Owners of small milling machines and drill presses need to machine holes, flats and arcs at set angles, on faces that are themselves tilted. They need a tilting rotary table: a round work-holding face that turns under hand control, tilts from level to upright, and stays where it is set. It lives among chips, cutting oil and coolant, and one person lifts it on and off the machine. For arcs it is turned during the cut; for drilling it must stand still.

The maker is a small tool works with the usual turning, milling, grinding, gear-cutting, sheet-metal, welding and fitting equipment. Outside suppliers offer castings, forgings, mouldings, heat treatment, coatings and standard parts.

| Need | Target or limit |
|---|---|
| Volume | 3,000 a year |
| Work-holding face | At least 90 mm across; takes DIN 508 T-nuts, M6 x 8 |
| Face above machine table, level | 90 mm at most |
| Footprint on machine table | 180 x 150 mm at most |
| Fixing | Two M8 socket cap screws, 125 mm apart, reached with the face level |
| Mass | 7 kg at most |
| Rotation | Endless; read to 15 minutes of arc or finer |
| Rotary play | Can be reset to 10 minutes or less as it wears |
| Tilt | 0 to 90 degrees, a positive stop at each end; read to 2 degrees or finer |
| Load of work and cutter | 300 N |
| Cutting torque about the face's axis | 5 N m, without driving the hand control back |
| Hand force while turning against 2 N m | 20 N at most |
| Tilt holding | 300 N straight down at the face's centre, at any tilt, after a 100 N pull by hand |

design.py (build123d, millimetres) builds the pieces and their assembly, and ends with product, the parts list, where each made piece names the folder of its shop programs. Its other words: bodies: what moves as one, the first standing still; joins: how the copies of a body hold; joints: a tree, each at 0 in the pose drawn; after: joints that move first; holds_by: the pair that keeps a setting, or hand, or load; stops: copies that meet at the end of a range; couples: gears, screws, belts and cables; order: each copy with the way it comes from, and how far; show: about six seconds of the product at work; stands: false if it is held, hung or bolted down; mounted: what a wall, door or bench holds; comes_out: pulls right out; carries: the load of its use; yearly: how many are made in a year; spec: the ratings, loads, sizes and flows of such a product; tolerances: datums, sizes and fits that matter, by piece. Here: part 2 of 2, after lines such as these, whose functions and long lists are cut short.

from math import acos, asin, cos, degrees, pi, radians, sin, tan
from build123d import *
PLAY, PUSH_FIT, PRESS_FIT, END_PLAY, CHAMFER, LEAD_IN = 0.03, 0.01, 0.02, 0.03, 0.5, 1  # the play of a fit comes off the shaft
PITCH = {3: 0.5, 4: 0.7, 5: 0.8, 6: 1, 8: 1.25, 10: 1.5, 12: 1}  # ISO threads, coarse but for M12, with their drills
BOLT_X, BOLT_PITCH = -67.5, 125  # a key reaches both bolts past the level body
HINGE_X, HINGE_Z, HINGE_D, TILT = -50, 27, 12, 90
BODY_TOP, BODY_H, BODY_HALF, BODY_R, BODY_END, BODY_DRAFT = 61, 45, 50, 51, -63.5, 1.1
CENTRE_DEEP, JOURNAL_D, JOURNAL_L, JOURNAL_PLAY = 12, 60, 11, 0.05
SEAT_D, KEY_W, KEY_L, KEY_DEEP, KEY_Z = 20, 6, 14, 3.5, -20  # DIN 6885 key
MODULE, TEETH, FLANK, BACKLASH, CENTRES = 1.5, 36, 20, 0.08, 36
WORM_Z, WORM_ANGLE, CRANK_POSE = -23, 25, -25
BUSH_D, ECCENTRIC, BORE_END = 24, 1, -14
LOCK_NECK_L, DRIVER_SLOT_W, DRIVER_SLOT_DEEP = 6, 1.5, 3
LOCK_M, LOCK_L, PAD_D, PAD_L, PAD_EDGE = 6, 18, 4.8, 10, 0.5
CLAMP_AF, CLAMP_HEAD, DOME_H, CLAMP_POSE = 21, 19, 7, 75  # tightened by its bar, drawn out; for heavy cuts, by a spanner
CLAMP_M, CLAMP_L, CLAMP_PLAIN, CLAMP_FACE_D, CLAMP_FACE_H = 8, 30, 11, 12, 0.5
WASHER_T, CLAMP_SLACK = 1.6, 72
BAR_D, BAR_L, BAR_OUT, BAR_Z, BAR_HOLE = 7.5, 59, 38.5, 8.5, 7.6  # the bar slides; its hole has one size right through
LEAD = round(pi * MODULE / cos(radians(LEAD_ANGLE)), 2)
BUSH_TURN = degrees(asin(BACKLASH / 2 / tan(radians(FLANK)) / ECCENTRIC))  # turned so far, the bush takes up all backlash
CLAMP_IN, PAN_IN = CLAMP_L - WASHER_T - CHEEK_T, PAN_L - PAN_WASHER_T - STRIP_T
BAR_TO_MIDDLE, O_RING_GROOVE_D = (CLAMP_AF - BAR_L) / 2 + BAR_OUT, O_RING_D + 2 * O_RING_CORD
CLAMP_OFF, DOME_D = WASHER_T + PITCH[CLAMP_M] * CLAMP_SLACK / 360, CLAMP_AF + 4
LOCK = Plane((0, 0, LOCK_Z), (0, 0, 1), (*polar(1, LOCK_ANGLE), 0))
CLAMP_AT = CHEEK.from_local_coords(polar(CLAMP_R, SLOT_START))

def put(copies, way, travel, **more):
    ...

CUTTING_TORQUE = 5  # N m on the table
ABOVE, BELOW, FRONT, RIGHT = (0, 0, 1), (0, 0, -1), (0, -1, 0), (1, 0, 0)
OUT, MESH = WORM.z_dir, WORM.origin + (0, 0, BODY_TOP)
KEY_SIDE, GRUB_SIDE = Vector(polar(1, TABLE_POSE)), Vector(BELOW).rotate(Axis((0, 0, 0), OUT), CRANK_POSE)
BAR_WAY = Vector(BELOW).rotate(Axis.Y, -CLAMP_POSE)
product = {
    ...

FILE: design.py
    "joins": [[copy, "Body-1", "press"] for copy in ("Oiler-1", "Oiler-2", "Bearing outer ring-1")],

    "joints": [
        {"name": "tilt", "type": "hinge", "on": "cradle", "moves": "body", "at": [HINGE_X, 0, HINGE_Z], "axis": FRONT,
         "range": [0, TILT], "holds_by": ["Clamp washer-1", "Cradle-1"]},
        {"name": "clamp", "type": "screw", "on": "body", "moves": "clamp", "at": CLAMP_AT, "axis": FRONT,
         "pitch": PITCH[CLAMP_M], "range": [-CLAMP_SLACK, 360 * CLAMP_IN / PITCH[CLAMP_M]], "comes_out": True,
         "after": {"bar": BAR_TO_MIDDLE}},  # pushed to its middle, the bar swings clear of the machine's table
        {"name": "bar", "type": "slide", "on": "clamp", "moves": "bar", "at": CLAMP_AT - (0, CLAMP_OFF + BAR_Z, 0), "axis": BAR_WAY,
         "range": [0, CLAMP_AF + BAR_OUT], "comes_out": True, "holds_by": ["Bar friction ring-1", "Clamp bar-1"]},
        {"name": "lock", "type": "screw", "on": "body", "moves": "lock", "at": LOCK.offset(BODY_R).origin + (0, 0, BODY_TOP),
         "axis": LOCK.z_dir, "pitch": PITCH[LOCK_M], "range": [0, 360 * (LOCK_L - LOCK_NECK_L) / PITCH[LOCK_M]], "comes_out": True},
        {"name": "backlash", "type": "hinge", "on": "body", "moves": "bush", "at": MESH + (0, 0, ECCENTRIC), "axis": OUT,
         "range": [-BUSH_TURN, 180 + BUSH_TURN], "holds_by": ["Grub screw-2", "Eccentric bush-1"]},  # slackened first
        {"name": "crank", "type": "hinge", "on": "bush", "moves": "crank", "at": MESH, "axis": OUT, "after": {"lock": 180}},
        {"name": "zero", "type": "hinge", "on": "crank", "moves": "dial", "at": MESH, "axis": OUT,
         "holds_by": ["Small grub screw-2", "Thrust nut-1"]},  # slackened first
        {"name": "table", "type": "hinge", "on": "body", "moves": "table", "at": [0, 0, BODY_TOP], "axis": ABOVE,
         "after": {"lock": 180}, "holds_by": ["Lock pad-1", "Table-1"]},
    ],
    "stops": [
        {"joint": "tilt", "at": 0, "between": ["Body-1", "Stop screw, thread lock-1"]},
        {"joint": "tilt", "at": TILT, "between": ["Body-1", "Stop screw, thread lock-2"]},
        {"joint": "clamp", "at": -CLAMP_SLACK, "between": ["Tilt clamp-1", "Clamp washer-1"]},
        {"joint": "lock", "at": 0, "between": ["Lock screw-1", "Lock pad-1"]},
        *[{"joint": "backlash", "at": at, "between": ["Worm shaft-1", "Worm wheel-1"]} for at in (-BUSH_TURN, 180 + BUSH_TURN)],
    ],

    "couples": [{"follows": "table", "drive": "crank", "ratio": 1 / TEETH, "between": ["Worm wheel-1", "Worm shaft-1"]}],

    "order": [  # thread lock also goes on the grub screws of wheel, handwheel and hinge
        {"put": ["Cradle-1"]},
        {"group": "spindle", "steps": [
            {"put": ["Table-1"]},
            put("Jam screw-1", BELOW, 30),  # run in to the thread's end, and turned down on the retainer screw once that is set
            put("Key-1", KEY_SIDE, 60),
            put("Worm wheel-1", BELOW, 40),  # first lapped with its own worm on a fixture, until each flank bears over 4 mm, and washed
            put("Small grub screw-1", -KEY_SIDE, 60),
        ]},
        {"group": "head", "steps": [
            {"put": ["Body-1"]},
            put("Oiler-1", ABOVE, 20),
            put("Oiler-2", RIGHT, 20),
            put("Bearing inner ring-1 + Bearing outer ring-1", BELOW, 25),
            put("@spindle", ABOVE, 50),  # teeth greased, journal and face oiled
            put("Retainer-1", BELOW, 20),
            put("Retainer screw, thread lock-1", BELOW, 30),  # drawn up until the table drags 1 N m
            put("Worm shaft-1", OUT, 70, lead=LEAD, at=MESH),  # greased
            put("Bush holder-1", OUT, 90),
            put("Holder screw-1 + Holder screw-2", OUT, 90),  # tightened once the bush has centred the holder
            put("Eccentric bush-1", OUT, 120),
            put("Grub screw-2", ABOVE, 40),
            put("Thrust washer-1", OUT, 65),
            put("Thrust nut-1", OUT, 65),  # set by hand for the end play, which is checked again once the end nut is tight
            put("Dial-1", OUT, 65),
            put("Handwheel-1", OUT, 45),
            put("Grub screw-3 + Small grub screw-2", GRUB_SIDE, 40),  # snug: the handwheel holds the shaft, the dial turns the thrust nut
            put("End washer-1", OUT, 20),
            put("End nut-1", OUT, 20),  # tightened against the held handwheel, and the grub screws after it
            put("Handle-1", OUT, 20),  # hand-tight and without thread lock, for the user takes it off
            put("Lock pad-1", LOCK.z_dir, 40),
            put("Lock screw-1", LOCK.z_dir, 30),
        ]},
        put("@head", ABOVE, 70),
        put("Hinge shaft-1", FRONT, 135),
        put("Grub screw-1", ABOVE, 50),
        put("Stop screw, thread lock-1 + Stop screw, thread lock-2", BELOW, 20),  # set with an indicator and a square
        put("Tilt scale-1", ABOVE, 70),
        put("Small washer-1", ABOVE, 20),
        put("Pan screw-1", ABOVE, 30),
        put("Small washer-2", RIGHT, 20),
        put("Pan screw-2", RIGHT, 20),
        put("Pointer-1", FRONT, 20),
        put("Small washer-3", FRONT, 20),
        put("Pan screw-3", FRONT, 30),
        put("Clamp washer-1", FRONT, 20),
        {"group": "tilt clamp", "steps": [
            {"put": ["Tilt clamp-1"]},
            put("Bar friction ring-1", BAR_WAY, 15),
        ]},
        put("@tilt clamp", FRONT, 40),  # thread and washer face greased, the cheek dry
        put("Clamp bar-1", BAR_WAY, 65),
    ],
    "show": [
        {"move": {"lock": 180}, "seconds": 0.4},
        {"move": {"crank": 1080}, "seconds": 1.8, "steady": True},
        {"move": {"tilt": 60}, "seconds": 1.3},
        {"move": {"bar": BAR_TO_MIDDLE}, "seconds": 0.3},
        {"move": {"clamp": -CLAMP_SLACK}, "seconds": 0.4},
        {"move": {"crank": 2160}, "seconds": 1.8, "steady": True},
        {"move": {"lock": 0}, "seconds": 0.4},
    ],
    "carries": [{"on": ["Table-1"], "newtons": 300}],
    "stands": False,
    "mounted": ["Cradle-1"],
    "tolerances": {
        "Body": {"features": [{"at": [0, 0, -JOURNAL_L], "size": "H7"}]},
        "Table": {"features": [{"at": [0, (JOURNAL_D - JOURNAL_PLAY) / 2, -1], "size": "js7"},
                               {"at": [0, (SEAT_D - PUSH_FIT) / 2, WORM_Z], "size": "js6"}]},
        "Worm wheel": {"features": [{"at": [0, SEAT_D / 2, 0], "size": "H7"}]},
    },
    "spec": {
        "work": [{"drive": "crank", "by": "hand", "out": "table", "travel": 360 / TEETH, "newtons": 1000 * CUTTING_TORQUE}],
        "loads": [{"joint": "table", "newton_metres": CUTTING_TORQUE}],
        "mates": [["Cradle-1", f"holes {BOLT_PITCH}"]],
    },
}
